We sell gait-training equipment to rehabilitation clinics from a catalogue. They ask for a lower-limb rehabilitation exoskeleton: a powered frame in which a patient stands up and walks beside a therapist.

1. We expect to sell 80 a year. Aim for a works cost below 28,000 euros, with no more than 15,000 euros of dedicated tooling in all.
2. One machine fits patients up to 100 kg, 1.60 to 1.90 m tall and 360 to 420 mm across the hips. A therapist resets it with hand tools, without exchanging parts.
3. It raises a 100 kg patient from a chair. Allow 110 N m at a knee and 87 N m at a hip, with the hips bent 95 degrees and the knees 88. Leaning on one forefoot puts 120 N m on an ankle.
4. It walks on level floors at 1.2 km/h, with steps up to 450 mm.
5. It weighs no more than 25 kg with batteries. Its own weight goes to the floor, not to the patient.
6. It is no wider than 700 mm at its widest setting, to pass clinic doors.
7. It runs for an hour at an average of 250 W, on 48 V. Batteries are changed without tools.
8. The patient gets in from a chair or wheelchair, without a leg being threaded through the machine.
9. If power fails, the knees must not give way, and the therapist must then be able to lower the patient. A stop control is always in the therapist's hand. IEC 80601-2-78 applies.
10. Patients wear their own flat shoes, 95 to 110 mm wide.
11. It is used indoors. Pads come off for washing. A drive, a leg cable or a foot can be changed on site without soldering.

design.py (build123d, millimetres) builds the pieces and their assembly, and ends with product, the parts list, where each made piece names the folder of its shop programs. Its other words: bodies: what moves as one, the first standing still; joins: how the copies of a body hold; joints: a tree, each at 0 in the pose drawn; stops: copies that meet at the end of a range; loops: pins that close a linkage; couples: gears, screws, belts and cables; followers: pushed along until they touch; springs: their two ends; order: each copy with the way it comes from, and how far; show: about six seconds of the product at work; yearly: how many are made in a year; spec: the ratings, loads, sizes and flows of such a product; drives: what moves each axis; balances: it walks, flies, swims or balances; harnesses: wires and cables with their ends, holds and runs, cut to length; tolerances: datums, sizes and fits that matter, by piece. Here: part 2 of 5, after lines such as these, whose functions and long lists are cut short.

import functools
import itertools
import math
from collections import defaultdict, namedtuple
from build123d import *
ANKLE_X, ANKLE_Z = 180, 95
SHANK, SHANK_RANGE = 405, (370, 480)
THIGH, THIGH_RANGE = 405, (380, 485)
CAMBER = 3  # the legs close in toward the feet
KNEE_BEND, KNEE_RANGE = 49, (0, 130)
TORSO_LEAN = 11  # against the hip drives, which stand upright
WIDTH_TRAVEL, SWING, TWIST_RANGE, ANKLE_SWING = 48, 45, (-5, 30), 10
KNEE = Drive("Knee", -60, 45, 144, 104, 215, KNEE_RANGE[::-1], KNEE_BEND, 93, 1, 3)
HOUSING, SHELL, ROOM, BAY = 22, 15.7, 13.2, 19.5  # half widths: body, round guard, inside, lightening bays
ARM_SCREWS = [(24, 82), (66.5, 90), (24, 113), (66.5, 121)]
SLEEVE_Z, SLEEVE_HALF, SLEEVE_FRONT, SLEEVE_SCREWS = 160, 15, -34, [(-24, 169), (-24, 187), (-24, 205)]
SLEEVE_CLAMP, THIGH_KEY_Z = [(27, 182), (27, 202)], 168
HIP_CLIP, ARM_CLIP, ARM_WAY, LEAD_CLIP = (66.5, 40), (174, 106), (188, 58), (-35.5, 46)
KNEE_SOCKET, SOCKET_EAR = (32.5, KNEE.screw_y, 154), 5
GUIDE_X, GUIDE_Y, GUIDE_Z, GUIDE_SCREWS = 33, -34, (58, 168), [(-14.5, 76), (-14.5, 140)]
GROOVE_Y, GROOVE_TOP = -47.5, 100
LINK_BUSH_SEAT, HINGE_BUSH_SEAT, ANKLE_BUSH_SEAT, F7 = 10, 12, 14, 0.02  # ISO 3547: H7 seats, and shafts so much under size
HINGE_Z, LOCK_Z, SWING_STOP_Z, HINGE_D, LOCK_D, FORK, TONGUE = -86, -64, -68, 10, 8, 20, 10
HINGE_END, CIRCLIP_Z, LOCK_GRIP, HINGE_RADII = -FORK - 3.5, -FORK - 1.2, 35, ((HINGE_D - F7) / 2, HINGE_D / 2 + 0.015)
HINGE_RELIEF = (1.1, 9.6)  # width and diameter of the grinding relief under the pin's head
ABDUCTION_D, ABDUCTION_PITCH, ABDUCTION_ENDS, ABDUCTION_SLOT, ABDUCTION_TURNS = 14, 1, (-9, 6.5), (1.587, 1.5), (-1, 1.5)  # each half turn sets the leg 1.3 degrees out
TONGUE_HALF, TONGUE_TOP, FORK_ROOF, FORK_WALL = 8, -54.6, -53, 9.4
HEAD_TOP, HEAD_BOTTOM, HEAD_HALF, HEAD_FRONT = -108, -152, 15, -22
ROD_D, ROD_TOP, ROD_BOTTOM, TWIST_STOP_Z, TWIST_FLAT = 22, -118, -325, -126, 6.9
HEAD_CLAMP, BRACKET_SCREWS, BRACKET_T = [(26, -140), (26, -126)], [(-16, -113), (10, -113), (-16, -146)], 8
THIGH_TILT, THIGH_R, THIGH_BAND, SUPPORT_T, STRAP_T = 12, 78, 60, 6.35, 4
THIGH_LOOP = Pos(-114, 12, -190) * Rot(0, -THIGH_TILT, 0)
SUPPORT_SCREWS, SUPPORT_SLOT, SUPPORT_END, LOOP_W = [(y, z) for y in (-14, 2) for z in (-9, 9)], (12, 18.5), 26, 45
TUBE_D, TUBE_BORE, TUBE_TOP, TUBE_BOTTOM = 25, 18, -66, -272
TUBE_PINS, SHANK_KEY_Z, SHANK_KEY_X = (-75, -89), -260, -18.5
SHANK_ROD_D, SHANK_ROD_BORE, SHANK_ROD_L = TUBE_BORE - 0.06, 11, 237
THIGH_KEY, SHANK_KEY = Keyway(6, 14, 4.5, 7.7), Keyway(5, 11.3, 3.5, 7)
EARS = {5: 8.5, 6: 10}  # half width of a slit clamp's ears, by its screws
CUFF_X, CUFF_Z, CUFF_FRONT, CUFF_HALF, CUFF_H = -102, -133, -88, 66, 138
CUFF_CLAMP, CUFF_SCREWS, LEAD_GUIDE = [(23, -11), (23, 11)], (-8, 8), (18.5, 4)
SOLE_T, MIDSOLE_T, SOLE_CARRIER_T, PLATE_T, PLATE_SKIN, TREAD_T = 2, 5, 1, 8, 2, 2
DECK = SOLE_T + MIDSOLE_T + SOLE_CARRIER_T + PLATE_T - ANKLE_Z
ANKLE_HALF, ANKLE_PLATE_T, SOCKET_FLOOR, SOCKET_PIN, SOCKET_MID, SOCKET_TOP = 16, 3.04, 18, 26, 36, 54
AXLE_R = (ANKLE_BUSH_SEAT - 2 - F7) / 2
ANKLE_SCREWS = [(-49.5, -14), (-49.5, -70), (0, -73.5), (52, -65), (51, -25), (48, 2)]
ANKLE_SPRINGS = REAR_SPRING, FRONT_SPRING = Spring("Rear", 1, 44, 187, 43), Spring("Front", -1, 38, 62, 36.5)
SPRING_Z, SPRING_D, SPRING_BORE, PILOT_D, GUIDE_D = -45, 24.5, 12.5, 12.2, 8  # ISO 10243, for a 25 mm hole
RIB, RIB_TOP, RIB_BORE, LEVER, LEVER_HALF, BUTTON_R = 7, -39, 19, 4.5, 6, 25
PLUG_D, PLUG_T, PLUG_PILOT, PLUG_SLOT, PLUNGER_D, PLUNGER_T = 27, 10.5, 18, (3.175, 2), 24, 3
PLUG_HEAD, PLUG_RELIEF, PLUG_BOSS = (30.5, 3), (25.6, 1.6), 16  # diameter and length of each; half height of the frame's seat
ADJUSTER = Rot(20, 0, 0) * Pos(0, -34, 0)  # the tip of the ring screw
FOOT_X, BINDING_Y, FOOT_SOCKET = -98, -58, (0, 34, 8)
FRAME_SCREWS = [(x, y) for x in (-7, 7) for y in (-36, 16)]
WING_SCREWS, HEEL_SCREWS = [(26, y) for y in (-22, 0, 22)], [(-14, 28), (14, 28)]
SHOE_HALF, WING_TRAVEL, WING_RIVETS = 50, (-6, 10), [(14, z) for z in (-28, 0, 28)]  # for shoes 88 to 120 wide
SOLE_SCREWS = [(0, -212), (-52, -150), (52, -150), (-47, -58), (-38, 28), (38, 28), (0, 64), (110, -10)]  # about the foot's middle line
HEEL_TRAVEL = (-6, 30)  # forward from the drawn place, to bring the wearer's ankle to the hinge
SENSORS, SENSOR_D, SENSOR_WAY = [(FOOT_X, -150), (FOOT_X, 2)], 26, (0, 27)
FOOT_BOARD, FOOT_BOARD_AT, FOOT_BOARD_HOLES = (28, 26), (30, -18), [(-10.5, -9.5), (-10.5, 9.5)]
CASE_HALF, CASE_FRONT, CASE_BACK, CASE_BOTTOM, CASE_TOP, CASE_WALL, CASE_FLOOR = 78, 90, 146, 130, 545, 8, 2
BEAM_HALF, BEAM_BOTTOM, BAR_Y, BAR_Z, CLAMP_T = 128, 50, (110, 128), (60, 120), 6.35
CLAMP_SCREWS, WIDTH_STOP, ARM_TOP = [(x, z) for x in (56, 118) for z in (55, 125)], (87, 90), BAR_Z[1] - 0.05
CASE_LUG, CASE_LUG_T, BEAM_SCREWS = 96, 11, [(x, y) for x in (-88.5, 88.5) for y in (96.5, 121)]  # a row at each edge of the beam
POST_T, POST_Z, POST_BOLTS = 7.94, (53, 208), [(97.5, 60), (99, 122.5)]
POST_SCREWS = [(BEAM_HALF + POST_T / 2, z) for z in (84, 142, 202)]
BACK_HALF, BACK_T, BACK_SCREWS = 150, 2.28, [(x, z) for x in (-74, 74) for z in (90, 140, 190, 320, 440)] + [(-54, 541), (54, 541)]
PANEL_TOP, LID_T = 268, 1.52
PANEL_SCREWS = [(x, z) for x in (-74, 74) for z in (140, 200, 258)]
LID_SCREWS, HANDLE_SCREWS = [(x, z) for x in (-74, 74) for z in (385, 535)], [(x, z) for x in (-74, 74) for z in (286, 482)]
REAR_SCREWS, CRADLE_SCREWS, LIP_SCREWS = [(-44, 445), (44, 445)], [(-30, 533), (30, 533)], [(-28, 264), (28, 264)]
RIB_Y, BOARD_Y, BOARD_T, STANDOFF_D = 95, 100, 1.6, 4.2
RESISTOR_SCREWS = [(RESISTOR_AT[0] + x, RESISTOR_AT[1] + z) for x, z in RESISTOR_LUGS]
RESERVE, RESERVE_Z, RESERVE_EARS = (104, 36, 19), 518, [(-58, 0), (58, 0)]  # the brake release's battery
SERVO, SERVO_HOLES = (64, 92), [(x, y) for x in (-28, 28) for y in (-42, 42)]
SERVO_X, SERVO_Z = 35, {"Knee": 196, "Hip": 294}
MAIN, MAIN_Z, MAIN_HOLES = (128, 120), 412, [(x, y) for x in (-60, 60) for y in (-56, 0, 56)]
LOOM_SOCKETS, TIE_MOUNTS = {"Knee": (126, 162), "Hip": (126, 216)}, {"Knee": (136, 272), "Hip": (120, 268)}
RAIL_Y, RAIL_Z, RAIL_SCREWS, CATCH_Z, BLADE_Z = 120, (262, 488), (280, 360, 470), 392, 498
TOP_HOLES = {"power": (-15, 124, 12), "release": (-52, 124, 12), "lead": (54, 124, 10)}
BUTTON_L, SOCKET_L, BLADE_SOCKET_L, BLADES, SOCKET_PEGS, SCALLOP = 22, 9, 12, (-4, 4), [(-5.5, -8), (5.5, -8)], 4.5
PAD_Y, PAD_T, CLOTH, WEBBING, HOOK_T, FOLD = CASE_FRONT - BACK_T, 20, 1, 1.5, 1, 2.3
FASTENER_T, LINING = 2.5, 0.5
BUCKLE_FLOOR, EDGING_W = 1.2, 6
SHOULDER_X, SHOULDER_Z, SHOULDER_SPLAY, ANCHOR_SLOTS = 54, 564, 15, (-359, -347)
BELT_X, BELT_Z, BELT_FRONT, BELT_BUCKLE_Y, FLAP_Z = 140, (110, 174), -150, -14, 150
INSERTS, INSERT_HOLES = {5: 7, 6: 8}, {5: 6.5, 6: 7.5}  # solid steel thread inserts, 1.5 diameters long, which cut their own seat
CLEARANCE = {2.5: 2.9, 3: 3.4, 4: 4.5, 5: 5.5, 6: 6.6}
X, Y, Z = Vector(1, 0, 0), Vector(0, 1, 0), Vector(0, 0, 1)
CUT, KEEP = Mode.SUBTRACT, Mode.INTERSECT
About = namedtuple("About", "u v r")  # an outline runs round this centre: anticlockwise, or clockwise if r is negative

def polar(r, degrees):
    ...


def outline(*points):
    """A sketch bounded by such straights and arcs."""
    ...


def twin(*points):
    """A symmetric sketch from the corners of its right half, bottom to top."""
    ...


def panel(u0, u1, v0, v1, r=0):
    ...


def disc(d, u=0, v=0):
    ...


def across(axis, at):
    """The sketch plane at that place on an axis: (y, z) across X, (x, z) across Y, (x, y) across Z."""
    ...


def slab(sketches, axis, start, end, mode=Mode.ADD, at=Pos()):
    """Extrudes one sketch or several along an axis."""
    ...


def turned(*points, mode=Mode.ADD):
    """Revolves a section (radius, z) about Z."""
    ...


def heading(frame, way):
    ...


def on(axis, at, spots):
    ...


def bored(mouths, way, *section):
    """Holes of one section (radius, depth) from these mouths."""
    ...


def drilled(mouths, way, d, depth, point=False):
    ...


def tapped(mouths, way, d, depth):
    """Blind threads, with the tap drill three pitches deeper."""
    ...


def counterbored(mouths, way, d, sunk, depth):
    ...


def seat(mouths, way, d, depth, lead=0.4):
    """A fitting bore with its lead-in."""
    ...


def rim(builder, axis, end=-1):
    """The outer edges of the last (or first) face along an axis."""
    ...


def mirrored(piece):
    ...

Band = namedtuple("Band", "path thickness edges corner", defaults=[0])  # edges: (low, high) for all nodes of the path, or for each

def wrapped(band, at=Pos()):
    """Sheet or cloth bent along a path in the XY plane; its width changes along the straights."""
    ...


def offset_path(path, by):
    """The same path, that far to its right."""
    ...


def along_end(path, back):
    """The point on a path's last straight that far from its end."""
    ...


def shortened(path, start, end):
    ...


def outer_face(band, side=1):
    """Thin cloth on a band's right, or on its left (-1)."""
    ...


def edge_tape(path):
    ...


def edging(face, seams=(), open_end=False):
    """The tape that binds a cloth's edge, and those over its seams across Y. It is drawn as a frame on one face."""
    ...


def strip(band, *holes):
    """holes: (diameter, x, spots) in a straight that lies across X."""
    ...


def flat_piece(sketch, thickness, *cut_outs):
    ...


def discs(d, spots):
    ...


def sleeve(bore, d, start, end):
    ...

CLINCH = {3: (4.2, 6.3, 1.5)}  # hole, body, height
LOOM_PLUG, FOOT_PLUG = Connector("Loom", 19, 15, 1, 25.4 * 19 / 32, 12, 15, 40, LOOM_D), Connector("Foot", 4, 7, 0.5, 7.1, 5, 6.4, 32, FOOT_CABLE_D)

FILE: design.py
@functools.cache
def make_loom_guide_left():
    """The leg loom slides through it, and its plug passes; the sensor leads lie in the groove under it, and its ear holds the knee drive's socket."""
    x, y, z = KNEE_SOCKET
    with BuildPart() as p:
        slab(outline((HOUSING, -44), About(GUIDE_X, GUIDE_Y, 10.9), (HOUSING + 3, -21, 1), (HOUSING + 3, 2, 2), (HOUSING, 4)), Z, *GUIDE_Z)
        slab(outline((HOUSING, -54.5), (HOUSING + 9.5, -54, 4), (HOUSING + 12, -42), (HOUSING, -42)), Z, GUIDE_Z[0], GROOVE_TOP)
        slab(outline((HOUSING, GUIDE_Y), (HOUSING, y - 10), About(x, y, 10), (x + 10, GUIDE_Y)), Z, z - SOCKET_EAR, z)
        length, bore = GUIDE_Z[1] - GUIDE_Z[0], LOOM_PLUG.body / 2 + 1.4
        bored([(GUIDE_X, GUIDE_Y, GUIDE_Z[0])], Z, (9.7, 0), (bore, 8), (bore, length - 8), (9.7, length), (0, length))
        drilled([KNEE_SOCKET], -Z, LOOM_PLUG.thread + 0.3, SOCKET_EAR)
        slab(panel(HOUSING - 4, HOUSING + 8, GROOVE_Y - 4.5, GROOVE_Y + 3.5, 3), Z, *GUIDE_Z, CUT)
        drilled(on(X, HOUSING, GUIDE_SCREWS), X, CLEARANCE[3], 4)
        drilled([(HOUSING, 0, THIGH_KEY_Z)], X, 14, 4)
    return p.part


def make_loom_guide_right():
    return mirrored(make_loom_guide_left())


# ======== Thigh ========
SLIT, SLIT_ROOT, TUBE_SLIT, TUBE_SLIT_L = 1.5, 10.5, 3.2, 40


def clamp_screws(spots, d):
    """Clear through the ear on +X, drilled for a steel insert in the other."""
    drilled(on(X, EARS[d], spots), -X, CLEARANCE[d], EARS[d])
    drilled(on(X, -EARS[d], spots), X, INSERT_HOLES[d], EARS[d])


def keyway(key, low, high, side):
    half = key.point / 2 + 0.05
    slab(panel(-half, half, low - half, high + half, half), X, side * key.floor, side * ROD_D, CUT)


def make_thigh_head():
    """The tongue of the donning hinge with a nose on each side to end its swing, and the slit socket in which the thigh rod turns and is locked."""
    nose = [(x, HINGE_Z + (SWING_STOP_Z - HINGE_Z - x * math.sin(math.radians(SWING))) / math.cos(math.radians(SWING))) for x in (21, 17.8)]
    flank = [(HEAD_HALF, HEAD_TOP), (HEAD_HALF, -93, 8.5), (21, -86, 2), *nose, (TONGUE_HALF, nose[1][1], 8.5), (TONGUE_HALF, TONGUE_TOP)]
    with BuildPart() as p:
        slab(twin((HEAD_HALF, HEAD_FRONT, 2), (HEAD_HALF, 15, 2), (EARS[6], 18, 6), (EARS[6], 34, 2)), Z, HEAD_BOTTOM, HEAD_TOP)
        slab(twin(*flank), Y, 0.05 - TONGUE, TONGUE - 0.05)
        slab([outline((v * TONGUE, TONGUE_TOP - 2.5), (v * TONGUE, TONGUE_TOP), (v * (TONGUE - 2.5), TONGUE_TOP)) for v in (-1, 1)], X, -HEAD_HALF, HEAD_HALF, CUT)
        slab([outline((u * HEAD_HALF, v * TONGUE), (u * 22, v * 3), (u * 22, v * TONGUE)) for u in (-1, 1) for v in (-1, 1)], Z, HEAD_TOP, LOCK_Z, CUT)
        seat([(0, 0, HEAD_BOTTOM)], Z, ROD_D, ROD_TOP - HEAD_BOTTOM, 0.6)
        slab(panel(-SLIT / 2, SLIT / 2, SLIT_ROOT, 40), Z, HEAD_BOTTOM, HEAD_TOP, CUT)
        clamp_screws(HEAD_CLAMP, 6)
        drilled([(0, TONGUE, HINGE_Z)], -Y, HINGE_BUSH_SEAT, 2 * TONGUE)
        drilled([(-TONGUE_HALF, 0, LOCK_Z)], X, ABDUCTION_D, 2 * TONGUE_HALF)
        half, outward = LOCK_D / 2 + 0.1, ABDUCTION_TURNS[1] * ABDUCTION_PITCH
        slab(panel(-outward - half, outward + half, LOCK_Z - half, LOCK_Z + half, half), Y, -TONGUE, TONGUE, CUT)
        drilled([(0, HEAD_FRONT, TWIST_STOP_Z)], Y, 6, -HEAD_FRONT)
        for side in (-1, 1):
            tapped(on(X, side * HEAD_HALF, BRACKET_SCREWS), X * -side, 5, 9.5)
    return p.part


def make_abduction_screw():
    """Lies across the tongue, and has the hole for the lock pin, which also keeps it from turning. It is set while the leg is swung out."""
    (inner, outer), (width, depth) = ABDUCTION_ENDS, ABDUCTION_SLOT
    with BuildPart() as p:
        slab(disc(ABDUCTION_D), Z, inner, outer)
        chamfer(p.edges().filter_by(GeomType.CIRCLE), 0.6)
        slab(panel(-ABDUCTION_D, ABDUCTION_D, -width / 2, width / 2), Z, inner, inner + depth, CUT)
        drilled([(ABDUCTION_D / 2, 0, 0)], -X, LOCK_D + 0.1, ABDUCTION_D)
    return p.part


def make_hinge_pin():
    """Hardened and ground. Only the land under its head is tight, in the fork's first ear; the rest slides through the bush."""
    (r, land), (width, neck) = HINGE_RADII, HINGE_RELIEF
    with BuildPart() as p:
        groove = [(r, CIRCLIP_Z - 0.1), (4, CIRCLIP_Z - 0.1), (4, CIRCLIP_Z + 1), (r, CIRCLIP_Z + 1)]  # for an E-clip DIN 6799 8
        relief = [(land, FORK - width), (neck / 2, FORK - width), (neck / 2, FORK)]
        turned((0, HINGE_END), (r - 0.5, HINGE_END), (r, HINGE_END + 0.5), *groove, (r, TONGUE + 1), (land, TONGUE + 2), *relief, (8, FORK), (8, FORK + 1.5), (7, FORK + 2.5), (0, FORK + 2.5))
    return p.part


def make_lock_pin():
    """Its balls are drawn pressed in."""
    with BuildPart() as p:
        r = LOCK_D / 2 - 0.03
        turned((0, FORK - LOCK_GRIP - 8), (r - 1, FORK - LOCK_GRIP - 8), (r, FORK - LOCK_GRIP - 7), (r, FORK), (6, FORK), (6, FORK + 9), (10, FORK + 12), (10, FORK + 17, 2), (3, FORK + 17), (3, FORK + 20), (0, FORK + 20))
    return p.part


TICK_W, TICK_DEPTH = 0.9, 0.2
MARK_D, MARK_DEPTH, MARK_TURN = 3.969, 0.1, 40  # the thigh rod's ticks are short, shallow and round, so that they start no crack
ROD_BORE = 11
THIGH_TICKS = [KNEE.top - length for length in range(THIGH_RANGE[0] + 10, THIGH_RANGE[1], 10)]
TWIST_MIDDLE = sum(TWIST_RANGE) / 2


def make_thigh_rod():
    """Its keyway ends the length setting; a flat under its top, one for each leg, ends the rotation."""
    with BuildPart() as p:
        slab(disc(ROD_D - 0.05), Z, ROD_BOTTOM, ROD_TOP)
        chamfer(p.edges().filter_by(GeomType.CIRCLE), 1)
        slab(disc(ROD_BORE), Z, ROD_BOTTOM, ROD_TOP, CUT)
        slab([disc(MARK_D, (ROD_D - 0.05 + MARK_D) / 2 - MARK_DEPTH, z) for z in THIGH_TICKS], Y, -5, 5, CUT, at=Rot(0, 0, MARK_TURN))
        keyway(THIGH_KEY, THIGH_KEY_Z - THIGH_RANGE[1], THIGH_KEY_Z - THIGH_RANGE[0], 1)
        for side in (-1, 1):
            slab(panel(-12, 12, TWIST_STOP_Z - 3.1, TWIST_STOP_Z + 3.1), X, TWIST_FLAT, ROD_D, CUT, at=Rot(0, 0, side * (90 + TWIST_MIDDLE)))
    return p.part


@functools.cache
def make_thigh_clamp():
    """A slit sleeve between the knee housing's halves, which squeezes the thigh rod."""
    with BuildPart() as p:
        slab(twin((SLEEVE_HALF, SLEEVE_FRONT + 4), (SLEEVE_HALF, 15, 2), (EARS[6], 18, 6), (EARS[6], 36, 2)), Z, SLEEVE_Z, KNEE.top)
        seat([(0, 0, KNEE.top)], -Z, ROD_D, KNEE.top - SLEEVE_Z, 0.6)
        slab(panel(-SLIT / 2, SLIT / 2, SLIT_ROOT, 40), Z, SLEEVE_Z, KNEE.top, CUT)
        clamp_screws(SLEEVE_CLAMP, 6)
        drilled([(SLEEVE_HALF, 0, THIGH_KEY_Z)], -X, CLEARANCE[6], 2 * SLEEVE_HALF)
        for side in (-1, 1):
            tapped(on(X, side * SLEEVE_HALF, SLEEVE_SCREWS), X * -side, 5, 10.5)
    return p.part


def make_thigh_clamp_right():
    """Handed, so that its screws' heads face outward, away from the thigh support."""
    return mirrored(make_thigh_clamp())


@functools.cache
def make_thigh_bracket_left():
    """Hangs the thigh support from the thigh head, clear of the knee drive at every setting."""
    top, bottom = ((THIGH_LOOP * Pos(THIGH_R, 0, z)).position for z in (20, -16))
    flange = -HEAD_HALF - BRACKET_T
    with BuildPart() as p:
        slab(outline((-HEAD_HALF, -106), (flange, -106, 2), (flange, -128, 12), (top.X, top.Z), (bottom.X, bottom.Z), (-29, -188, 2), (-29, -160, 8.5), (-HEAD_HALF, HEAD_BOTTOM)), Y, HEAD_FRONT, 20)
        counterbored(on(X, flange - 20, BRACKET_SCREWS), X, 5, 20, 20 + BRACKET_T)
        drilled([(THIGH_LOOP * Pos(THIGH_R, *s)).position for s in SUPPORT_SCREWS], heading(THIGH_LOOP, X), 5, 15)
    return p.part


def make_thigh_bracket_right():
    return mirrored(make_thigh_bracket_left())


def off_circle(circle, degrees, along):
    """A point on a circle's tangent at that angle, so far anticlockwise."""
    return tuple(Vector(circle.u, circle.v) + Vector(circle.r, along).rotate(Axis.Z, degrees))[:2]


SUPPORT_R, LAP = THIGH_R - SUPPORT_T / 2, (SUPPORT_T + STRAP_T) / 2 + HOOK_T
SUPPORT_BENDS = [About(0, 60 - SUPPORT_R, 60), About(SUPPORT_R - 54.5, 54.5 - SUPPORT_R, 54.5)]
LAP_BENDS = [About(u, v, r + LAP) for u, v, r in SUPPORT_BENDS]
THIGH_SUPPORT = Band([off_circle(SUPPORT_BENDS[0], -120, -18), *SUPPORT_BENDS, (SUPPORT_R, SUPPORT_END)], SUPPORT_T, (-THIGH_BAND / 2, THIGH_BAND / 2), 8)
THIGH_FASTENER = Band([*offset_path(THIGH_SUPPORT.path, -(SUPPORT_T + FASTENER_T) / 2)[:-1], (THIGH_R - SUPPORT_T - FASTENER_T / 2, -19.5)], FASTENER_T, (-25, 25))
THIGH_PAD = Band([*offset_path(THIGH_FASTENER.path, -FASTENER_T / 2 - 3)[:-1], (THIGH_R - SUPPORT_T - FASTENER_T - 3, 11)], 6, (-THIGH_BAND / 2 - 2, THIGH_BAND / 2 + 2), 8)
THIGH_PAD_FACING = outer_face(THIGH_PAD, -1)
# A loop of webbing through the support's slot is box-stitched to both faces of the strap. The strap, faced with loop pile, runs behind the thigh and closes on the hook tape.
# What a slim thigh leaves over is folded back, and held by a hook tab; unfolded, the strap covers the whole tape on a girth of 650 mm.
STRAP_BEND = About(*off_circle(LAP_BENDS[0]._replace(r=0), -120, -18), LAP_BENDS[0].r)
STRAP_FOLD = About(*off_circle(LAP_BENDS[1]._replace(r=LAP_BENDS[1].r + 1.5 * STRAP_T), -64, 5), -1.5 * STRAP_T)
FOLDED = STRAP_BEND._replace(r=STRAP_BEND.r + STRAP_T + HOOK_T)
STRAP_SPARE = [STRAP_FOLD, LAP_BENDS[1]._replace(r=2 * STRAP_FOLD.r - LAP_BENDS[1].r), LAP_BENDS[0]._replace(r=-FOLDED.r), FOLDED._replace(r=-FOLDED.r), off_circle(FOLDED, -160, -8)]
PARKED = STRAP_BEND._replace(r=STRAP_BEND.r + (STRAP_T + HOOK_T) / 2)
THIGH_STRAP_TAB = Band([off_circle(PARKED, -160, -5), PARKED, off_circle(PARKED, -120, 5)], HOOK_T, (-25, 25), 3)
THIGH_STRAP = Band([(SUPPORT_R, SUPPORT_END + 5), About(SUPPORT_R - 27, 54, 27), About(0, 10, 72), STRAP_BEND, *LAP_BENDS, *STRAP_SPARE], STRAP_T, THIGH_PAD.edges, 6)
STRAP_BACK, STRAP_FRONT = outer_face(THIGH_STRAP).path, outer_face(THIGH_STRAP, -1).path
THIGH_EDGING = edge_tape([shortened(STRAP_BACK, THIGH_STRAP.corner, 0)[0], *STRAP_BACK[1:4], off_circle(STRAP_BACK[3], -120, 8)])
SPARE_EDGING = edge_tape([off_circle(STRAP_FRONT[-4]._replace(r=-STRAP_FRONT[-4].r), -66, 2), *STRAP_FRONT[-4:-1], along_end(STRAP_FRONT, THIGH_STRAP.corner)])
THIGH_HOOKS = Band([*offset_path(THIGH_SUPPORT.path, (SUPPORT_T + HOOK_T) / 2)[:-1], off_circle(LAP_BENDS[1]._replace(r=LAP_BENDS[1].r - (STRAP_T + HOOK_T) / 2), -58, 2)], HOOK_T, (-25, 25))
LOOP_LEG = [(STRAP_T, 53), (STRAP_T, SUPPORT_END + 4, FOLD), (SUPPORT_T, SUPPORT_END + 0.6, FOLD), (SUPPORT_T, SUPPORT_SLOT[1] - FOLD, FOLD)]  # by the thickness that it lies on
LOOP_TAIL = offset_path(THIGH_STRAP.path, (STRAP_T + WEBBING) / 2)[1:3]
THIGH_STRAP_LOOP = Band([(SUPPORT_R + side * (t + WEBBING) / 2, *rest) for side in (-1, 1) for t, *rest in LOOP_LEG[::-side]][:-1] + [*LOOP_TAIL, off_circle(LOOP_TAIL[1], 130, 5)], WEBBING, (-LOOP_W / 2, LOOP_W / 2))


def make_thigh_support():
    with BuildPart() as p:
        wrapped(THIGH_SUPPORT)
        slab(discs(CLEARANCE[5], SUPPORT_SCREWS) + [panel(*SUPPORT_SLOT, -LOOP_W / 2 - 1, LOOP_W / 2 + 1, 1)], X, THIGH_R - SUPPORT_T, THIGH_R, CUT)
    return p.part


def make_thigh_pad():
    return strip(THIGH_PAD)


def make_thigh_pad_facing():
    return strip(THIGH_PAD_FACING)


def make_thigh_strap():
    return strip(THIGH_STRAP)


def make_thigh_strap_edging():
    return strip(THIGH_EDGING)


def make_thigh_strap_end_edging():
    return strip(SPARE_EDGING)


def make_thigh_strap_loop():
    return strip(THIGH_STRAP_LOOP)


def make_thigh_strap_tab():
    return strip(THIGH_STRAP_TAB)


def make_thigh_hook_tape():
    return strip(THIGH_HOOKS)


def make_thigh_front_tape():
    """Hook tape down the knee drive's front, for the therapist's pads."""
    return flat_piece(panel(-12.5, 12.5, 45, 160, 2), HOOK_T)


EYE = (31, -3, -100)


@functools.cache
def make_loom_eye_left():
    """Leads the leg loom past the donning hinge."""
    x, y, z = EYE
    with BuildPart() as p:
        slab(outline((HEAD_HALF, y + 12.5), (HEAD_HALF, y - 12.5), About(x, y, 12.5)), Z, z - 5, z + 5)
        slab(outline((-19, z - 5, 3), (-19, z - 19, 3), (17, z - 19, 3), (17, z - 5, 3)), X, HEAD_HALF, HEAD_HALF + 4)
        bored([(x, y, z - 5)], Z, (11, 0), (9.3, 3), (9.3, 7), (11, 10), (0, 10))
        drilled(on(X, HEAD_HALF, BRACKET_SCREWS[1:2]), X, CLEARANCE[5], 8)
        slab(disc(3.9, *BRACKET_SCREWS[0]), X, HEAD_HALF - 4, HEAD_HALF)  # clocking peg
    return p.part


def make_loom_eye_right():
    return mirrored(make_loom_eye_left())


# ======== Shank ========
def make_shank_tube():
    with BuildPart() as p:
        turned((TUBE_BORE / 2, TUBE_BOTTOM), (TUBE_D / 2, TUBE_BOTTOM), (TUBE_D / 2, TUBE_TOP), (TUBE_BORE / 2, TUBE_TOP))
        slab(panel(-TUBE_SLIT / 2, TUBE_SLIT / 2, TUBE_BOTTOM - 5, TUBE_BOTTOM + TUBE_SLIT_L, TUBE_SLIT / 2), Y, 0, TUBE_D, CUT)
        drilled([(TUBE_D / 2, 0, SHANK_KEY_Z)], -X, CLEARANCE[5], TUBE_D)
        drilled([(TUBE_D / 2, 0, z) for z in TUBE_PINS], -X, 5, TUBE_D)
    return p.part


def make_shank_clamp():
    """About the key screw's height; the foot's lead slides through its lug, and its plug passes. Turned over, it serves the other leg."""
    with BuildPart() as p:
        slab(outline((SHANK_KEY_X, 6, 2), (SHANK_KEY_X, -6, 2), About(0, 0, 16), About(*LEAD_GUIDE, 6), (EARS[5], 15, 5), (EARS[5], 30, 2), (-EARS[5], 30, 2), (-EARS[5], 15.5, 5)), Z, -12, 12)
        seat([(0, 0, 12)], -Z, TUBE_D, 24)
        bored([(*LEAD_GUIDE, 12)], -Z, (4.3, 0), (3.5, 0.8), (3.5, 23.2), (4.3, 24), (0, 24))
        slab(panel(-SLIT / 2, SLIT / 2, SLIT_ROOT, 40), Z, -12, 12, CUT)
        clamp_screws([(CUFF_CLAMP[0][0], 0)], 5)
        drilled([(SHANK_KEY_X, 0, 0)], X, 5, 10)
    return p.part


SHANK_TICKS = [length + TUBE_BOTTOM for length in range(SHANK_RANGE[0], SHANK_RANGE[1] + 1, 10)]


def make_shank_rod():
    """A ground steel tube, about the ankle's height. Keyway and ticks lie at its sides, where the ankle's moment leaves it unstressed."""
    r = SHANK_ROD_D / 2
    with BuildPart() as p:
        slab(disc(SHANK_ROD_D), Z, SOCKET_FLOOR, SOCKET_FLOOR + SHANK_ROD_L)
        chamfer(p.edges().filter_by(GeomType.CIRCLE), 0.4)
        slab(disc(SHANK_ROD_BORE), Z, SOCKET_FLOOR, SOCKET_FLOOR + SHANK_ROD_L, CUT)
        slab([panel(-r, r, z, z + TICK_W) for z in SHANK_TICKS], X, r - TICK_DEPTH, r + 1, CUT)
        keyway(SHANK_KEY, SHANK_RANGE[0] + SHANK_KEY_Z, SHANK_RANGE[1] + SHANK_KEY_Z, -1)
        drilled([(0, 10, SOCKET_PIN)], -Y, 5, 20)
    return p.part


def make_cuff_arm():
    """Clamps on the shank tube and sweeps round to the front of the cuff; turned over, it serves the other leg."""
    tip, ear = CUFF_X - 16, EARS[5]
    with BuildPart() as p:
        slab(outline((tip, CUFF_FRONT), (tip, CUFF_FRONT - 9, 4), (6, CUFF_FRONT - 9, 62), (6, -20, 8), About(0, 0, 17), (ear, 16.5, 5), (ear, 30, 2), (-ear, 30, 2), (-ear, 16.5, 5),
                     About(0, 0, 17), (-5, -20, 8), (-5, CUFF_FRONT, 54)), Z, -21, 21)
        slab([outline((-18, side * 21), (-18, side * 30), (-110, side * 30), (-110, side * 8), (-72, side * 8, 40)) for side in (-1, 1)], X, tip, 20, CUT)
        seat([(0, 0, 21)], -Z, TUBE_D, 42)
        slab(panel(-SLIT / 2, SLIT / 2, SLIT_ROOT, 40), Z, -21, 21, CUT)
        clamp_screws(CUFF_CLAMP, 5)
        drilled([(CUFF_X + x, CUFF_FRONT, 0) for x in CUFF_SCREWS], -Y, 5, 9)
    return p.part


def cuff_path(inset, back):
    """The front half of the cuff, that far inside the shell's outer face."""
    x, y, r = CUFF_HALF - inset, CUFF_FRONT + inset, 50 - inset
    return [(-x, back), (-x, y, r), (x, y, r), (x, back)]


CUFF_T, CUFF_STRAP_T = 1.9, 3
CUFF_SHELL = Band(cuff_path(CUFF_T / 2, -20), CUFF_T, (4 - CUFF_H / 2, CUFF_H / 2 - 4), 14)
CUFF_FASTENER = Band(cuff_path(CUFF_T + FASTENER_T / 2, -22), FASTENER_T, (-50, 50))
CUFF_PAD = Band(cuff_path(CUFF_T + FASTENER_T + 4, -14), 8, (-CUFF_H / 2, CUFF_H / 2), 16)
CUFF_PAD_FACING = outer_face(CUFF_PAD, -1)
CUFF_WRAP, CUFF_OVER = FASTENER_T + CUFF_STRAP_T / 2, FASTENER_T + CUFF_STRAP_T
CUFF_STRAP = Band([(1, CUFF_FRONT - CUFF_WRAP), cuff_path(-CUFF_WRAP, 0)[2], (CUFF_HALF + CUFF_WRAP, 52, 58), (-CUFF_HALF - CUFF_WRAP, 52, 58), cuff_path(-CUFF_WRAP, 0)[1], (-1, CUFF_FRONT - CUFF_WRAP)],
                  CUFF_STRAP_T, (-25, 25))
CUFF_STRAP_FASTENER = Band([(1, CUFF_FRONT - FASTENER_T / 2), *cuff_path(-FASTENER_T / 2, -22)[2:]], FASTENER_T, (-19, 19))
# A strap, faced with loop pile, has one end on the shell by hook and loop; tab and hook tape are sewn to its other end, and close on the first
CUFF_HOOKS, CUFF_TAB = Band(cuff_path(-CUFF_OVER - HOOK_T / 2, -18), HOOK_T, (-19, 19), 18), Band(cuff_path(-CUFF_OVER - HOOK_T - 1, -16), 2, (-21, 21), 20)
CUFF_TAB_EDGING = outer_face(CUFF_TAB)


def make_cuff_shell():
    with BuildPart() as p:
        wrapped(CUFF_SHELL)
        drilled([(x, CUFF_FRONT, 0) for x in CUFF_SCREWS], Y, CLEARANCE[5], CUFF_T)
    return p.part


def make_cuff_pad():
    return strip(CUFF_PAD)


def make_cuff_pad_facing():
    return strip(CUFF_PAD_FACING)


def make_cuff_pad_fastener():
    with BuildPart() as p:
        wrapped(CUFF_FASTENER)
        slab(panel(-14, 14, -6, 6, 6), Y, CUFF_FRONT, CUFF_FRONT + 12, CUT)  # room for the screw heads
    return p.part


def make_cuff_strap():
    return strip(CUFF_STRAP)


def make_cuff_hook_tape():
    return strip(CUFF_HOOKS)


def make_cuff_strap_tab():
    return strip(CUFF_TAB)


def make_cuff_tab_edging():
    return edging(CUFF_TAB_EDGING, open_end=True)


# ======== Ankle and foot ========
ANKLE_SIDE = [(-54, -6.5, 3), (-54, DECK), (36, DECK), (62, DECK + 9, 4), (53, 8, 5)]


def plug_seat(spring):
    return RIB + PLUNGER_T + spring.fitted + PLUG_T


def make_ankle_frame():
    """The rim between the two side plates, with a seat and thread for each spring's plug and the forked rib on which the plungers rest."""
    floor = DECK + 11
    rib = [(RIB, floor, 5), (RIB, RIB_TOP), (-RIB, RIB_TOP), (-RIB, floor, 5)]
    face, front = -plug_seat(FRONT_SPRING), ANKLE_SIDE[0][0]
    front_seat = [(front, SPRING_Z + PLUG_BOSS + 7, 8), (face, SPRING_Z + PLUG_BOSS), (face, SPRING_Z - PLUG_BOSS), (front, SPRING_Z - PLUG_BOSS - 7, 8)]
    rear_seat = [(plug_seat(REAR_SPRING), DECK + 9.5, 4), (plug_seat(REAR_SPRING), SPRING_Z + PLUG_BOSS), (55.9, -18, 8)]
    with BuildPart() as p:
        slab(outline(ANKLE_SIDE[0], *front_seat, *ANKLE_SIDE[1:3], *rear_seat, ANKLE_SIDE[4], (21, 8, 2), (21, 0, 1), (45, 0, 5), (45, floor, 5), *rib, (-45, floor, 5), (-45, -12.8, 5), (-20, -3.7, 1), (-21, 5.5, 2)), X, -ANKLE_HALF, ANKLE_HALF)
        for side in (-1, 1):
            tapped(on(X, side * ANKLE_HALF, ANKLE_SCREWS), X * -side, 4, 10)
        for spring in ANKLE_SPRINGS:
            drilled([(0, spring.way * 40, SPRING_Z)], Y * spring.way, PLUG_D, 25)
        drilled([(0, -RIB, SPRING_Z)], Y, RIB_BORE, 2 * RIB)
        drilled([(ADJUSTER * Pos(0, 0, 14)).position], heading(ADJUSTER, -Z), 6, 12)
        drilled(on(Z, DECK, FRAME_SCREWS), Z, 5, 11)
        drilled(on(Z, DECK, [SENSOR_WAY]), Z, 7, 11)
        drilled([FOOT_SOCKET], -Z, FOOT_PLUG.hole, 8)
    return p.part


def make_ankle_plate():
    board = [(FOOT_BOARD_AT[0] + u, FOOT_BOARD_AT[1] + v) for u, v in FOOT_BOARD_HOLES]
    return flat_piece(outline(*ANKLE_SIDE, (22, 8, 5), About(0, 0, 20), (-22, 5.2, 5)), ANKLE_PLATE_T, disc(10), *discs(CLEARANCE[4], ANKLE_SCREWS), *discs(3, board))


@functools.cache
def make_ankle_rocker_left():
    """The shank rod's socket, the lever between the plungers, and the nose under the ring screw."""
    front, half, tip = 200 + ANKLE_SWING, ANKLE_HALF - 1, SPRING_Z - 6.5
    socket = Pos(0, 0, SOCKET_MID) * Rot(0, CAMBER, 0)
    with BuildPart() as p:
        slab(outline((14, SOCKET_TOP, 5), (-14, SOCKET_TOP, 5), About(0, 0, 14)), X, -half, half)
        chamfer(rim(p, Axis.X) + rim(p, Axis.X, 0), 2)
        slab(outline(About(0, 0, 14), About(*polar(17.6, front - 11), -3.36), (*polar(39, front), 1), (-30, -26, 2), (-10, -22, 5), (-LEVER, SPRING_Z + 6.5, 5), (-LEVER, tip), (LEVER, tip), (LEVER, SPRING_Z + 6.5, 5),
                     (13.5, -2), (0, 14)), X, -LEVER_HALF, LEVER_HALF)
        seat([(half, 0, 0)], -X, ANKLE_BUSH_SEAT, 2 * half)
        bored([socket.position], heading(socket, -Z), (9, -22), (9, SOCKET_MID - SOCKET_FLOOR), (8.75, SOCKET_MID - SOCKET_FLOOR), (0, SOCKET_MID - SOCKET_FLOOR + 5.25))
        drilled([(socket * Pos(0, 14, SOCKET_PIN - SOCKET_MID)).position], -Y, 5, 28)
        drilled([(0, LEVER, SPRING_Z)], -Y, 5.98, 2 * LEVER)
    return p.part


def make_ankle_rocker_right():
    return mirrored(make_ankle_rocker_left())


def make_ankle_axle():
    end = ANKLE_HALF + ANKLE_PLATE_T
    with BuildPart() as p:
        turned((0, -end), (4.5, -end), (4.99, 0.5 - end), (4.99, -ANKLE_HALF), (AXLE_R, -ANKLE_HALF), (AXLE_R, ANKLE_HALF), (4.99, ANKLE_HALF), (4.99, end - 0.5), (4.5, end), (0, end))
    return p.part


def make_flanged_bush():
    with BuildPart() as p:
        turned((6.015, -10), (7.015, -10), (7.015, 0), (10, 0), (10, 0.95), (6.015, 0.95))
    return p.part


def make_lever_button():
    """Hardened, with a crowned head that rolls on a plunger."""
    crown = RIB - LEVER
    with BuildPart() as p:
        turned((0, -4), (2.6, -4), (3, -3.6), (3, 0), (LEVER_HALF, 0), (LEVER_HALF, crown), (0, crown))
        with Locations((0, 0, crown - BUTTON_R)):
            Sphere(BUTTON_R, mode=KEEP)
    return p.part


STROKE = -SPRING_Z * math.sin(math.radians(ANKLE_SWING)) + (BUTTON_R - RIB) * (1 - math.cos(math.radians(ANKLE_SWING)))


def plunger_section(spring):
    """From the rod's end to the flange. The stem's shoulder lands on the plug, so that no setting can overwork the spring."""
    shoulder = round(PLUNGER_T + spring.fitted - PLUG_PILOT - STROKE, 1)
    rod, end = (GUIDE_D - 0.04) / 2, shoulder + PLUG_PILOT + 2
    return [(rod - 0.5, end), (rod, end - 0.5), (rod, shoulder), (PILOT_D / 2, shoulder), (PILOT_D / 2, PLUNGER_T), (PLUNGER_D / 2, PLUNGER_T), (PLUNGER_D / 2, 0)]


def plunger(spring):
    section = plunger_section(spring)
    with BuildPart() as p:
        turned((0, section[0][1]), *section, (0, 0))
    return p.part


def make_rear_plunger():
    return plunger(REAR_SPRING)


def make_front_plunger():
    return plunger(FRONT_SPRING)


def make_spring_plug():
    """Guides and stops a plunger. Its head is drawn tight on the frame, with thread lock, which fixes preload and stop; taken out, it lets the spring be changed."""
    r, pilot, (width, depth) = PLUG_D / 2, PILOT_D / 2, PLUG_SLOT
    head, top, neck, end = PLUG_HEAD[0] / 2, PLUG_T + PLUG_HEAD[1], PLUG_RELIEF[0] / 2, PLUG_T - PLUG_RELIEF[1]
    with BuildPart() as p:
        turned((GUIDE_D / 2, -PLUG_PILOT), (pilot - 0.4, -PLUG_PILOT), (pilot, 0.4 - PLUG_PILOT), (pilot, 0), (r - 0.6, 0), (r, 0.6), (r, end), (neck, end), (neck, PLUG_T),
               (head, PLUG_T), (head, top - 0.6), (head - 0.6, top), (GUIDE_D / 2, top))
        slab(panel(-head - 1, head + 1, -width / 2, width / 2), Z, top - depth, top, CUT)
    return p.part


def die_spring(spring):
    return sleeve(SPRING_BORE, SPRING_D, 0, spring.fitted)  # the coils are drawn as their envelope


def make_adjuster_ring():
    """The bright finger ring on the screw that sets how far the toe may drop."""
    with BuildPart() as p:
        slab(outline((-7, -23), (7, -23), (7, -15, 4), About(0, 0, 14.5), (-7, -15, 4)), X, -7, 7)
        drilled([(7, 0, 0)], -X, 17, 14)
        chamfer([e for f in p.faces().filter_by(Axis.X) for e in f.edges()], 1.2)
        drilled([(0, 0, -23)], Z, 6, 20)
    return p.part


def sole_outline():
    return outline(About(FOOT_X, 30, 44), (FOOT_X - 54, -50), About(FOOT_X, -150, 61), About(FOOT_X, -176, 46), About(FOOT_X, -150, 61), (-38, -98, 25), (22, -60, 10), (22, 38, 8), (-52, 40, 8))


def wing_spots():
    return [(FOOT_X + side * x, BINDING_Y + y) for side in (-1, 1) for x, y in WING_SCREWS]


def heel_spots():
    return [(FOOT_X + x, y) for x, y in HEEL_SCREWS]

def sole_spots():
    return [(FOOT_X + x, y) for x, y in SOLE_SCREWS]


# Bays in the footplate's underside, about the foot's middle line: on both sides of it, and on one. The plate stays solid from each sensor to the ankle frame
TWIN_BAYS = [[(1.5, -166), (1.5, -204), (11, -218), (35, -202), (52, -176), (57, -156), (16, -156)], [(1.5, 33), (41, 33), (34, 54), (11, 70), (1.5, 57)]]
SINGLE_BAYS = [[(-15, -145), (-57.5, -145), (-54, -100), (-4, -100)], [(-31, -97), (-53.5, -97), (-51.5, -63), (-31, -63)], [(-31, -53), (-51, -53), (-41.5, 23), (-19, 23), (-19, -12), (-31, -30)],
               [(-21, -97), (-3, -97), (21, -72), (21, -58), (-21, -58)], [(-21, -55), (21, -55), (21, -15), (-11, -15), (-21, -30)], [(22, -145), (57.5, -145), (57, -114)],
               [(32, -36), (74, -28), (74, -12), (32, -12)], [(88, -28), (104, -28), (104, 8), (88, 8)]]


@functools.cache
def make_footplate_left():
    bays = SINGLE_BAYS + [[(side * x, y) for x, y in bay] for bay in TWIN_BAYS for side in (-1, 1)]
    with BuildPart() as p:
        slab(sole_outline(), Z, 0, PLATE_T)
        slab([outline(*[(FOOT_X + x, y, 5) for x, y in bay]) for bay in bays], Z, 0, PLATE_T - PLATE_SKIN, CUT)
        slab([disc(9, *SENSOR_WAY), *discs(CLEARANCE[5], FRAME_SCREWS), *discs(4, wing_spots() + heel_spots()), *discs(3, sole_spots())], Z, 0, PLATE_T, CUT)
    return p.part


def make_footplate_right():
    return mirrored(make_footplate_left())


def sole_windows():
    """For the force sensors, their leads and the heads of the frame's screws."""
    (x, toe), (_, heel) = SENSORS
    leads = outline((x, toe - 4), (-58, toe - 4, 14), (-58, -4, 4), (-34, 21, 6), (6, 21, 4), (6, 33, 4), (-38, 33, 10), (-64, heel + 5, 6), (x, heel + 5), (x, heel - 5), (-68, heel - 5, 2), (-68, toe + 5, 6), (x, toe + 5))
    return [leads, *discs(SENSOR_D + 1, SENSORS), panel(-13, 13, -42, -30, 5), panel(-13, 13, 8, 24, 5)]


def make_sole_carrier():
    """Midsole and sole are bonded to it, and come off the footplate with it."""
    return flat_piece(sole_outline(), SOLE_CARRIER_T, *sole_windows(), *discs(4, sole_spots()))


def make_midsole():
    return flat_piece(sole_outline(), MIDSOLE_T, *sole_windows(), *discs(7, sole_spots()))


def make_sole():
    return flat_piece(sole_outline(), SOLE_T, *discs(7, sole_spots()))


def make_tread():
    return flat_piece(outline((54, -108, 8), (-54, -108, 8), About(0, -150, 59), About(0, -176, 44), About(0, -150, 59)), TREAD_T)


HEEL_T, ANGLE_T, WING_T, WING_PAD_T = 2.28, 1.52, 2, 5
HEEL_STOP = Band([(16, HEEL_T / 2), (72, HEEL_T / 2, 3 + HEEL_T / 2), (72, 46)], HEEL_T, [(-30, 30), (-30, 30), (-24, 24)], 9)
WING_X = SHOE_HALF + WING_PAD_T + FASTENER_T + WING_T / 2
ANGLE_X = WING_X + (WING_T + ANGLE_T) / 2
BINDING_ANGLE = Band([(8, ANGLE_T / 2), (ANGLE_X, ANGLE_T / 2, 2.5 + ANGLE_T / 2), (ANGLE_X, 22)], ANGLE_T, (-36, 36), 5)
WING = Band([(WING_X, 5), About(WING_X - 40, 48, 40), (WING_X - 29, 92)], WING_T, [(-42, 42), (-42, 42), (-28, 28)], 8)
WING_FASTENER = Band([(WING_X - (WING_T + FASTENER_T) / 2, 19), *offset_path(WING.path, -(WING_T + FASTENER_T) / 2)[1:]], FASTENER_T, (-25, 25), 8)
WING_PAD = Band([(SHOE_HALF + WING_PAD_T / 2, 19), *offset_path(WING.path, -(WING_T + WING_PAD_T) / 2 - FASTENER_T)[1:]], WING_PAD_T, [(-44, 44), (-44, 44), (-31, 31)], 8)
# The instep strap runs through a cam buckle on each wing, with 60 mm to spare at each end
INSTEP_SIDE = offset_path(WING.path, (WING_T + WEBBING) / 2 + BUCKLE_FLOOR)
INSTEP_HALF = [(INSTEP_SIDE[0][0], 23), INSTEP_SIDE[1], (*along_end(INSTEP_SIDE, -6), 12)]
INSTEP_STRAP = Band(INSTEP_HALF + [p._replace(u=-p.u) if isinstance(p, About) else (-p[0], *p[1:]) for p in INSTEP_HALF[::-1]], WEBBING, (-12.5, 12.5), 6)


def make_heel_stop():
    r = CLEARANCE[4] / 2
    with BuildPart() as p:
        wrapped(HEEL_STOP)
        slab(outline((14, -10, 5), (30, -10, 8), (42, -2), (50, -2), (50, 2), (42, 2), (30, 10, 8), (14, 10, 5)), X, 60, 80, CUT)
        slab([panel(y + HEEL_TRAVEL[0] - r, y + HEEL_TRAVEL[1] + r, x - r, x + r, r) for x, y in HEEL_SCREWS], Y, 0, HEEL_T, CUT)
    return p.part


def make_binding_angle():
    """Bears on the shoe's side; its slots set the width."""
    r = CLEARANCE[4] / 2
    with BuildPart() as p:
        wrapped(BINDING_ANGLE)
        slab([panel(x - WING_TRAVEL[1] - r, x - WING_TRAVEL[0] + r, y - r, y + r, r) for x, y in WING_SCREWS], Y, 0, ANGLE_T, CUT)
        drilled(on(X, ANGLE_X - ANGLE_T, WING_RIVETS), X, 3.1, 2 * ANGLE_T)
    return p.part


def make_binding_wing():
    """Pliable: it folds right out while the foot is set in."""
    return strip(WING, (3.1, WING_X, WING_RIVETS))


def make_wing_rivet():
    grip = ANGLE_T + WING_T + 0.5
    with BuildPart() as p:
        turned((0, -grip - 1.8), (2.6, -grip - 1.8, 1.7), (2.6, -grip), (1.5, -grip), (1.5, 0), (2.6, 0), (2.6, 1.8, 1.7), (0, 1.8))
    return p.part


def make_binding_pad():
    return strip(WING_PAD)


def make_instep_strap():
    return strip(INSTEP_STRAP)


def make_buckle(length=36, width=31, height=7):
    with BuildPart() as p:
        slab(panel(-width / 2, width / 2, -length / 2, length / 2, 4), Z, 0, height)
        chamfer(rim(p, Axis.Z), 1.5)
        slab([panel(3 - width / 2, width / 2 - 3, side * (length / 2 - 8), side * (length / 2 - 4)) for side in (-1, 1)], Z, 0, height, CUT)
        slab(panel(-width, width, -1, 1), Z, height - 2, height, CUT)
    return p.part


def cam_buckle(webbing, length):
    """Sewn by its tab to what lies under it; the webbing runs through along Y, between floor and sprung cam. The tab is not drawn."""
    half, top = webbing / 2, BUCKLE_FLOOR + 7
    with BuildPart() as p:
        slab(panel(-half - 3, half + 3, -length / 2, length / 2, 2.5), Z, 0, top)
        chamfer(rim(p, Axis.Z), 1.2)
        slab(panel(-half, half, -length, length), Z, BUCKLE_FLOOR + 0.1, BUCKLE_FLOOR + WEBBING - 0.1, CUT)
        slab(outline((-half, -length), (1 - half, -length), (1 - half, length / 4), (half - 1, length / 4), (half - 1, -length), (half, -length), (half, length / 4 + 1), (-half, length / 4 + 1)), Z, top - 2.5, top, CUT)
    return p.part


def make_release_buckle():
    """Its socket is sewn to the shoulder strap; the webbing is drawn round the ladder bar of its plug, on the X axis. It is drawn shut, in one piece."""
    bar = 2 * FOLD - WEBBING + 0.2
    with BuildPart() as p:
        slab(panel(-16, 16, -6, 36, 4), Z, 0, 7)
        chamfer(rim(p, Axis.Z), 1.2)
        slab([panel(-13, 13, -7, 4.5), disc(14, -20, 22), disc(14, 20, 22)], Z, 0, 7, CUT)
        slab(panel(-20, 20, 9, 10), Z, 5, 7, CUT)
        slab(disc(bar, 0, FOLD + WEBBING / 2), X, -13, 13)
    return p.part


def board(size, holes, corner=0):
    return flat_piece(panel(-size[0] / 2, size[0] / 2, -size[1] / 2, size[1] / 2, corner), BOARD_T, *discs(3.2, holes))


def make_foot_board():
    return board(FOOT_BOARD, FOOT_BOARD_HOLES)


# ======== Frames of the links ========
Frames = namedtuple("Frames", "ankle rod shank thigh loop knuckle hip")


def frames(side):
    """side: 1 for the left leg, -1 for the right."""
    ankle = Pos(side * ANKLE_X, 0, ANKLE_Z)
    rod = ankle * Pos(0, 0, SOCKET_MID) * Rot(0, side * CAMBER, 0) * Pos(0, 0, -SOCKET_MID)
    shank = rod * Pos(0, 0, SHANK)
    thigh = shank * Rot(-KNEE_BEND, 0, 0)
    knuckle = thigh * Pos(0, 0, THIGH)
    x, y, z = THIGH_LOOP.position
    loop = knuckle * Pos(side * x, y, z) * Rot(0, -side * THIGH_TILT, 0)
    return Frames(ankle, rod, shank, thigh, loop, knuckle, knuckle * Rot(KNEE_BEND, 0, 0))


TORSO = Pos(0, frames(1).hip.position.Y, frames(1).hip.position.Z) * Rot(TORSO_LEAN, 0, 0)
HIP_ON_TORSO = TORSO.inverse() * frames(1).hip


# ======== Torso ========
def servo_spots():
    return [(side * SERVO_X, z) for side in (1, -1) for z in SERVO_Z.values()]


def board_screws():
    return [(x + u, z + v) for x, z in servo_spots() for u, v in SERVO_HOLES] + [(u, MAIN_Z + v) for u, v in MAIN_HOLES]


def standoffs():
    return board_screws() + [(x, RESERVE_Z + z) for x, z in RESERVE_EARS]


def post_screws():
    return [(side * x, z) for side in (-1, 1) for x, z in POST_SCREWS]


def make_torso_case():
    half, floor, bottom, top = CASE_HALF - CASE_WALL, CASE_FRONT + CASE_FLOOR, CASE_BOTTOM + CASE_WALL, CASE_TOP - CASE_WALL
    with BuildPart() as p:
        slab(panel(-CASE_HALF, CASE_HALF, CASE_BOTTOM, CASE_TOP, 5), Y, CASE_FRONT, CASE_BACK)
        lug = CASE_BOTTOM + CASE_LUG_T  # the lugs lead the hips' moment straight into the side walls
        slab(twin((CASE_LUG, CASE_BOTTOM), (CASE_LUG, lug, 2), (CASE_HALF, lug, 5), (CASE_HALF, lug + 10)), Y, CASE_FRONT, BAR_Y[1])
        slab(panel(-half, half, bottom, top, 10), Y, RIB_Y, CASE_BACK, CUT)
        # The walls are thinned between their screws, and the floor between the ribs that hold the boards' stand-offs
        slab([panel(-half - SCALLOP, half + SCALLOP, low, high, 10) for low, high in ((290, 352), (389, 462), (508, 531))] + [panel(4 - half, half - 4, 500, top + 4, 10)], Y, BOARD_Y + 4, CASE_BACK, CUT)
        slab([panel(-half - SCALLOP, half + SCALLOP, 226, 254, 10), panel(4 - half, half - 4, bottom - 5, 200, 10)], Y, 112, CASE_BACK, CUT)
        slab([panel(-half, half, low, high, 10) for low, high in ((159, 233), (257, 331), (361, 407), (417, 463))] + [panel(-52, 52, 474, top, 10)], Y, floor, RIB_Y, CUT)
        drilled(on(Y, CASE_FRONT, standoffs()), Y, STANDOFF_D, RIB_Y - CASE_FRONT)
        tapped(on(Y, CASE_BACK, PANEL_SCREWS + LID_SCREWS + HANDLE_SCREWS), -Y, 4, 11)
        tapped(on(Y, CASE_FRONT, [s for s in BACK_SCREWS if s[1] > CASE_BOTTOM]), Y, 4, 9)
        drilled(on(Z, CASE_BOTTOM, BEAM_SCREWS), Z, CLEARANCE[6], CASE_LUG_T)
        for x, y, d in TOP_HOLES.values():
            drilled([(x, y, CASE_TOP)], -Z, d, CASE_WALL)
        for side in (-1, 1):
            drilled(on(X, side * CASE_HALF, LOOM_SOCKETS.values()), X * -side, LOOM_PLUG.hole, CASE_WALL)
            drilled([(side * CASE_HALF, RAIL_Y, BLADE_Z)], X * -side, 12.2, CASE_WALL)  # the battery socket, clocked by two pegs
            drilled([(side * CASE_HALF, RAIL_Y + y, BLADE_Z + z) for y, z in SOCKET_PEGS], X * -side, 2.6, 4, point=True)
            drilled([(side * CASE_HALF, RAIL_Y, z) for z in RAIL_SCREWS], X * -side, 4, CASE_WALL)
    return p.part


def make_pelvis_beam():
    """The hip arms slide in its channel, and stand 0.3 proud of it so that the clamp plates squeeze them."""
    back = BAR_Y[1] - 0.3
    with BuildPart() as p:
        slab(panel(-BEAM_HALF, BEAM_HALF, BEAM_BOTTOM, CASE_BOTTOM, 4), Y, CASE_FRONT, back)
        slab(panel(-140, 140, *BAR_Z), Y, BAR_Y[0], back, CUT)
        low, high = BEAM_BOTTOM + 3.5, CASE_BOTTOM - 3.5
        for side in (-1, 1):
            outer = outline(*[(side * x, z, r) for x, z, r in ((79, low, 8.5), (113, low, 8.5), (113, 66, 2), (124.5, 66, 8.5), (124.5, 114, 8.5), (79, 114, 8.5))])
            slab([panel(side * 2, side * 69, low, high, 8.5), outer], Y, CASE_FRONT, BAR_Y[0] - 4, CUT)
            slab(panel(side * 8, side * 52, BAR_Z[0] + 8, BAR_Z[1] - 8, 10), Y, CASE_FRONT, BAR_Y[0], CUT)
            tapped(on(X, side * BEAM_HALF, POST_BOLTS), X * -side, 5, 9.5)
        drilled(on(Y, back, [(side * x, z) for side in (-1, 1) for x, z in CLAMP_SCREWS]), -Y, INSERT_HOLES[5], 11, point=True)
        tapped(on(Y, CASE_FRONT, [s for s in BACK_SCREWS if s[1] < CASE_BOTTOM]), Y, 4, 9)
        tapped(on(Z, CASE_BOTTOM, [s for s in BEAM_SCREWS if s[1] < BAR_Y[0]]), -Z, 6, 10.5)
        drilled(on(Z, CASE_BOTTOM, [s for s in BEAM_SCREWS if s[1] > BAR_Y[0]]), -Z, 6, CASE_BOTTOM - BAR_Z[1])
    return p.part


def make_belt_post():
    """Stands on the pelvis beam's end, and takes the belt's pull from the back plate beside its slots."""
    low, high = POST_Z
    with BuildPart() as p:
        slab(outline((CASE_FRONT, low), (104, low, 5), (109, 115, 20), (109, 145, 20), (103.5, high, 4), (CASE_FRONT, high)), Z, 0, POST_T)
        drilled(on(Z, 0, POST_BOLTS), Z, CLEARANCE[5], POST_T)
        tapped([(CASE_FRONT, z, POST_T / 2) for _, z in POST_SCREWS], X, 4, 9)
    return p.part


def make_width_clamp():
    middle = WIDTH_STOP[0]
    return flat_piece(panel(-41, 41, BEAM_BOTTOM - 2, CASE_BOTTOM - 0.5, 5), CLAMP_T, disc(6, 0, WIDTH_STOP[1]), *discs(CLEARANCE[5], [(x - middle, z) for x, z in CLAMP_SCREWS]),
                      *[panel(side * 7, side * 20, BAR_Z[0] + 3, BAR_Z[1] - 3, 6) for side in (-1, 1)])


@functools.cache
def make_hip_arm_left():
    """The width slide, which curves forward to the inner face of the hip drive."""
    x, z = WIDTH_STOP
    with BuildPart() as p:
        slab(outline((8, BAR_Y[0], 2), (160, BAR_Y[0], 35), (181, 70, 30), (181, 30, 6), (206, 30), (206, BAR_Y[1], 42), (8, BAR_Y[1], 2)), Z, BAR_Z[0] + 0.05, ARM_TOP)
        slab([panel(13, 137, z + side * 6, z + side * 25, 7) for side in (-1, 1)], Y, BAR_Y[0], BAR_Y[1] - 4, CUT)
        for u, v, d in ((176, 109, 19), (157, 117.5, 12)):
            drilled([(u, v, BAR_Z[0])], Z, d, 44, point=True)
        drilled(on(Z, ARM_TOP, [ARM_WAY]), -Z, 8, ARM_TOP - BAR_Z[0])  # for the joint encoder's lead
        slab(panel(-50, 200, 0, 200), X, -HOUSING, 10, CUT, at=HIP_ON_TORSO)
        slab(panel(x - WIDTH_TRAVEL - 3.05, x + 3.05, z - 3.3, z + 3.3, 3), Y, BAR_Y[1] - 7, BAR_Y[1], CUT)
        tapped([(HIP_ON_TORSO * Pos(-HOUSING, *s)).position for s in ARM_SCREWS], heading(HIP_ON_TORSO, -X), 5, 12.5)
        tapped(on(Z, ARM_TOP, [ARM_CLIP]), -Z, 4, 8)
    return p.part


def make_hip_arm_right():
    return mirrored(make_hip_arm_left())


def make_back_plate():
    shape = twin((110, 0, 20), (BACK_HALF, 80, 20), (BACK_HALF, 205, 2), (169, 208, 4), (164, 243, 8), (128, 262, 40), (122, 380, 100), (76, 480, 60), (78, 578, 12), (30, 570, 8), (22, 552, 8))
    belt = [panel(side * (BELT_X - 3), side * (BELT_X + 1.25), z - 26, z + 26, 1) for side in (-1, 1) for z in BELT_Z]
    shoulder = [Pos(side * SHOULDER_X, SHOULDER_Z) * Rot(0, 0, side * SHOULDER_SPLAY) * panel(-13.2, 13.2, v - 2, v + 2, 1) for side in (-1, 1) for v in (0, *ANCHOR_SLOTS)]
    return flat_piece(shape, BACK_T, *belt, *shoulder, *discs(CLEARANCE[4], BACK_SCREWS + post_screws()), panel(-60, 60, 140, 525, 20),
                      panel(-60, 60, 30, 120, 15), *[panel(side * 100 - 13, side * 100 + 13, 255, 370, 12) for side in (-1, 1)])


def make_ribbed_panel():
    with BuildPart() as p:
        slab(outline((-CASE_HALF, CASE_BOTTOM, 5), (CASE_HALF, CASE_BOTTOM, 5), (CASE_HALF, PANEL_TOP), (-CASE_HALF, PANEL_TOP)), Z, 0, 3)
        slab([panel(x - 1.25, x + 1.25, CASE_BOTTOM + 8, PANEL_TOP - 8) for x in range(-56, 57, 8)], Z, 3, 10)
        drilled(on(Z, 3, PANEL_SCREWS), -Z, CLEARANCE[4], 3)
        drilled(on(Z, 3, LIP_SCREWS), -Z, CLEARANCE[3], 3)
        drilled(on(Z, 3, [(-x, z) for x, z in RESISTOR_SCREWS]), -Z, 3, 3)
    return p.part


def make_panel_lip():
    """Reaches from the ribbed panel under the lid's edge."""
    return flat_piece(panel(-36, 36, PANEL_TOP - 9, PANEL_TOP + 7, 3), 3.42, *discs(3, LIP_SCREWS))


def make_case_lid():
    """Its window lets the radio out through the rear cover."""
    shape = outline((-CASE_HALF, PANEL_TOP + 0.5), (CASE_HALF, PANEL_TOP + 0.5), (CASE_HALF, CASE_TOP, 5), (-CASE_HALF, CASE_TOP, 5))
    return flat_piece(shape, LID_T, panel(-36, 36, 372, 462, 10), *discs(4.3, LID_SCREWS + HANDLE_SCREWS), *discs(CLINCH[3][0], REAR_SCREWS + CRADLE_SCREWS))


def make_rear_cover():
    def hump(inset, start, height):
        return [across(Z, start) * twin((46 - inset, 358 + inset, 22 - inset), (56 - inset, 406, 90), (56 - inset, 468 - inset, 8 - inset)),
                across(Z, height) * twin((28 - inset, 382 + inset, 8 - inset), (33 - inset, 412, 90), (34 - inset, 464 - inset, 6 - inset))]
    with BuildPart() as flap:  # the service flap's seam and nail notch; it is drawn shut, in one with the cover
        slab([panel(37, 50, 451, 461, 2), disc(6, 37, 456)], Z, 1, 21)
        slab(panel(37.8, 49.2, 451.8, 460.2, 1.2), Z, 1, 21, CUT)
        loft(hump(1.2, 0, 19.2), mode=CUT)
    with BuildPart() as p:
        loft(hump(0, 0, 20))
        fillet(rim(p, Axis.Z), 4)
        add(flap.part, mode=CUT)
        loft(hump(3.5, 0, 17), mode=CUT)
        slab(discs(11, REAR_SCREWS), Z, 0, 7)
        slab([disc(38, 0, 444), panel(-24, 24, 406, 416, 4)], Z, 19.2, 20, CUT)  # seats of the badges
        slab([panel(x - 1, x + 1, 4, 14, 0.9) for x in range(-20, 21, 5)], Y, 456, 470, CUT)  # lets the sounder be heard
        counterbored(on(Z, 20, REAR_SCREWS), -Z, 3, 15, 20)
    return p.part
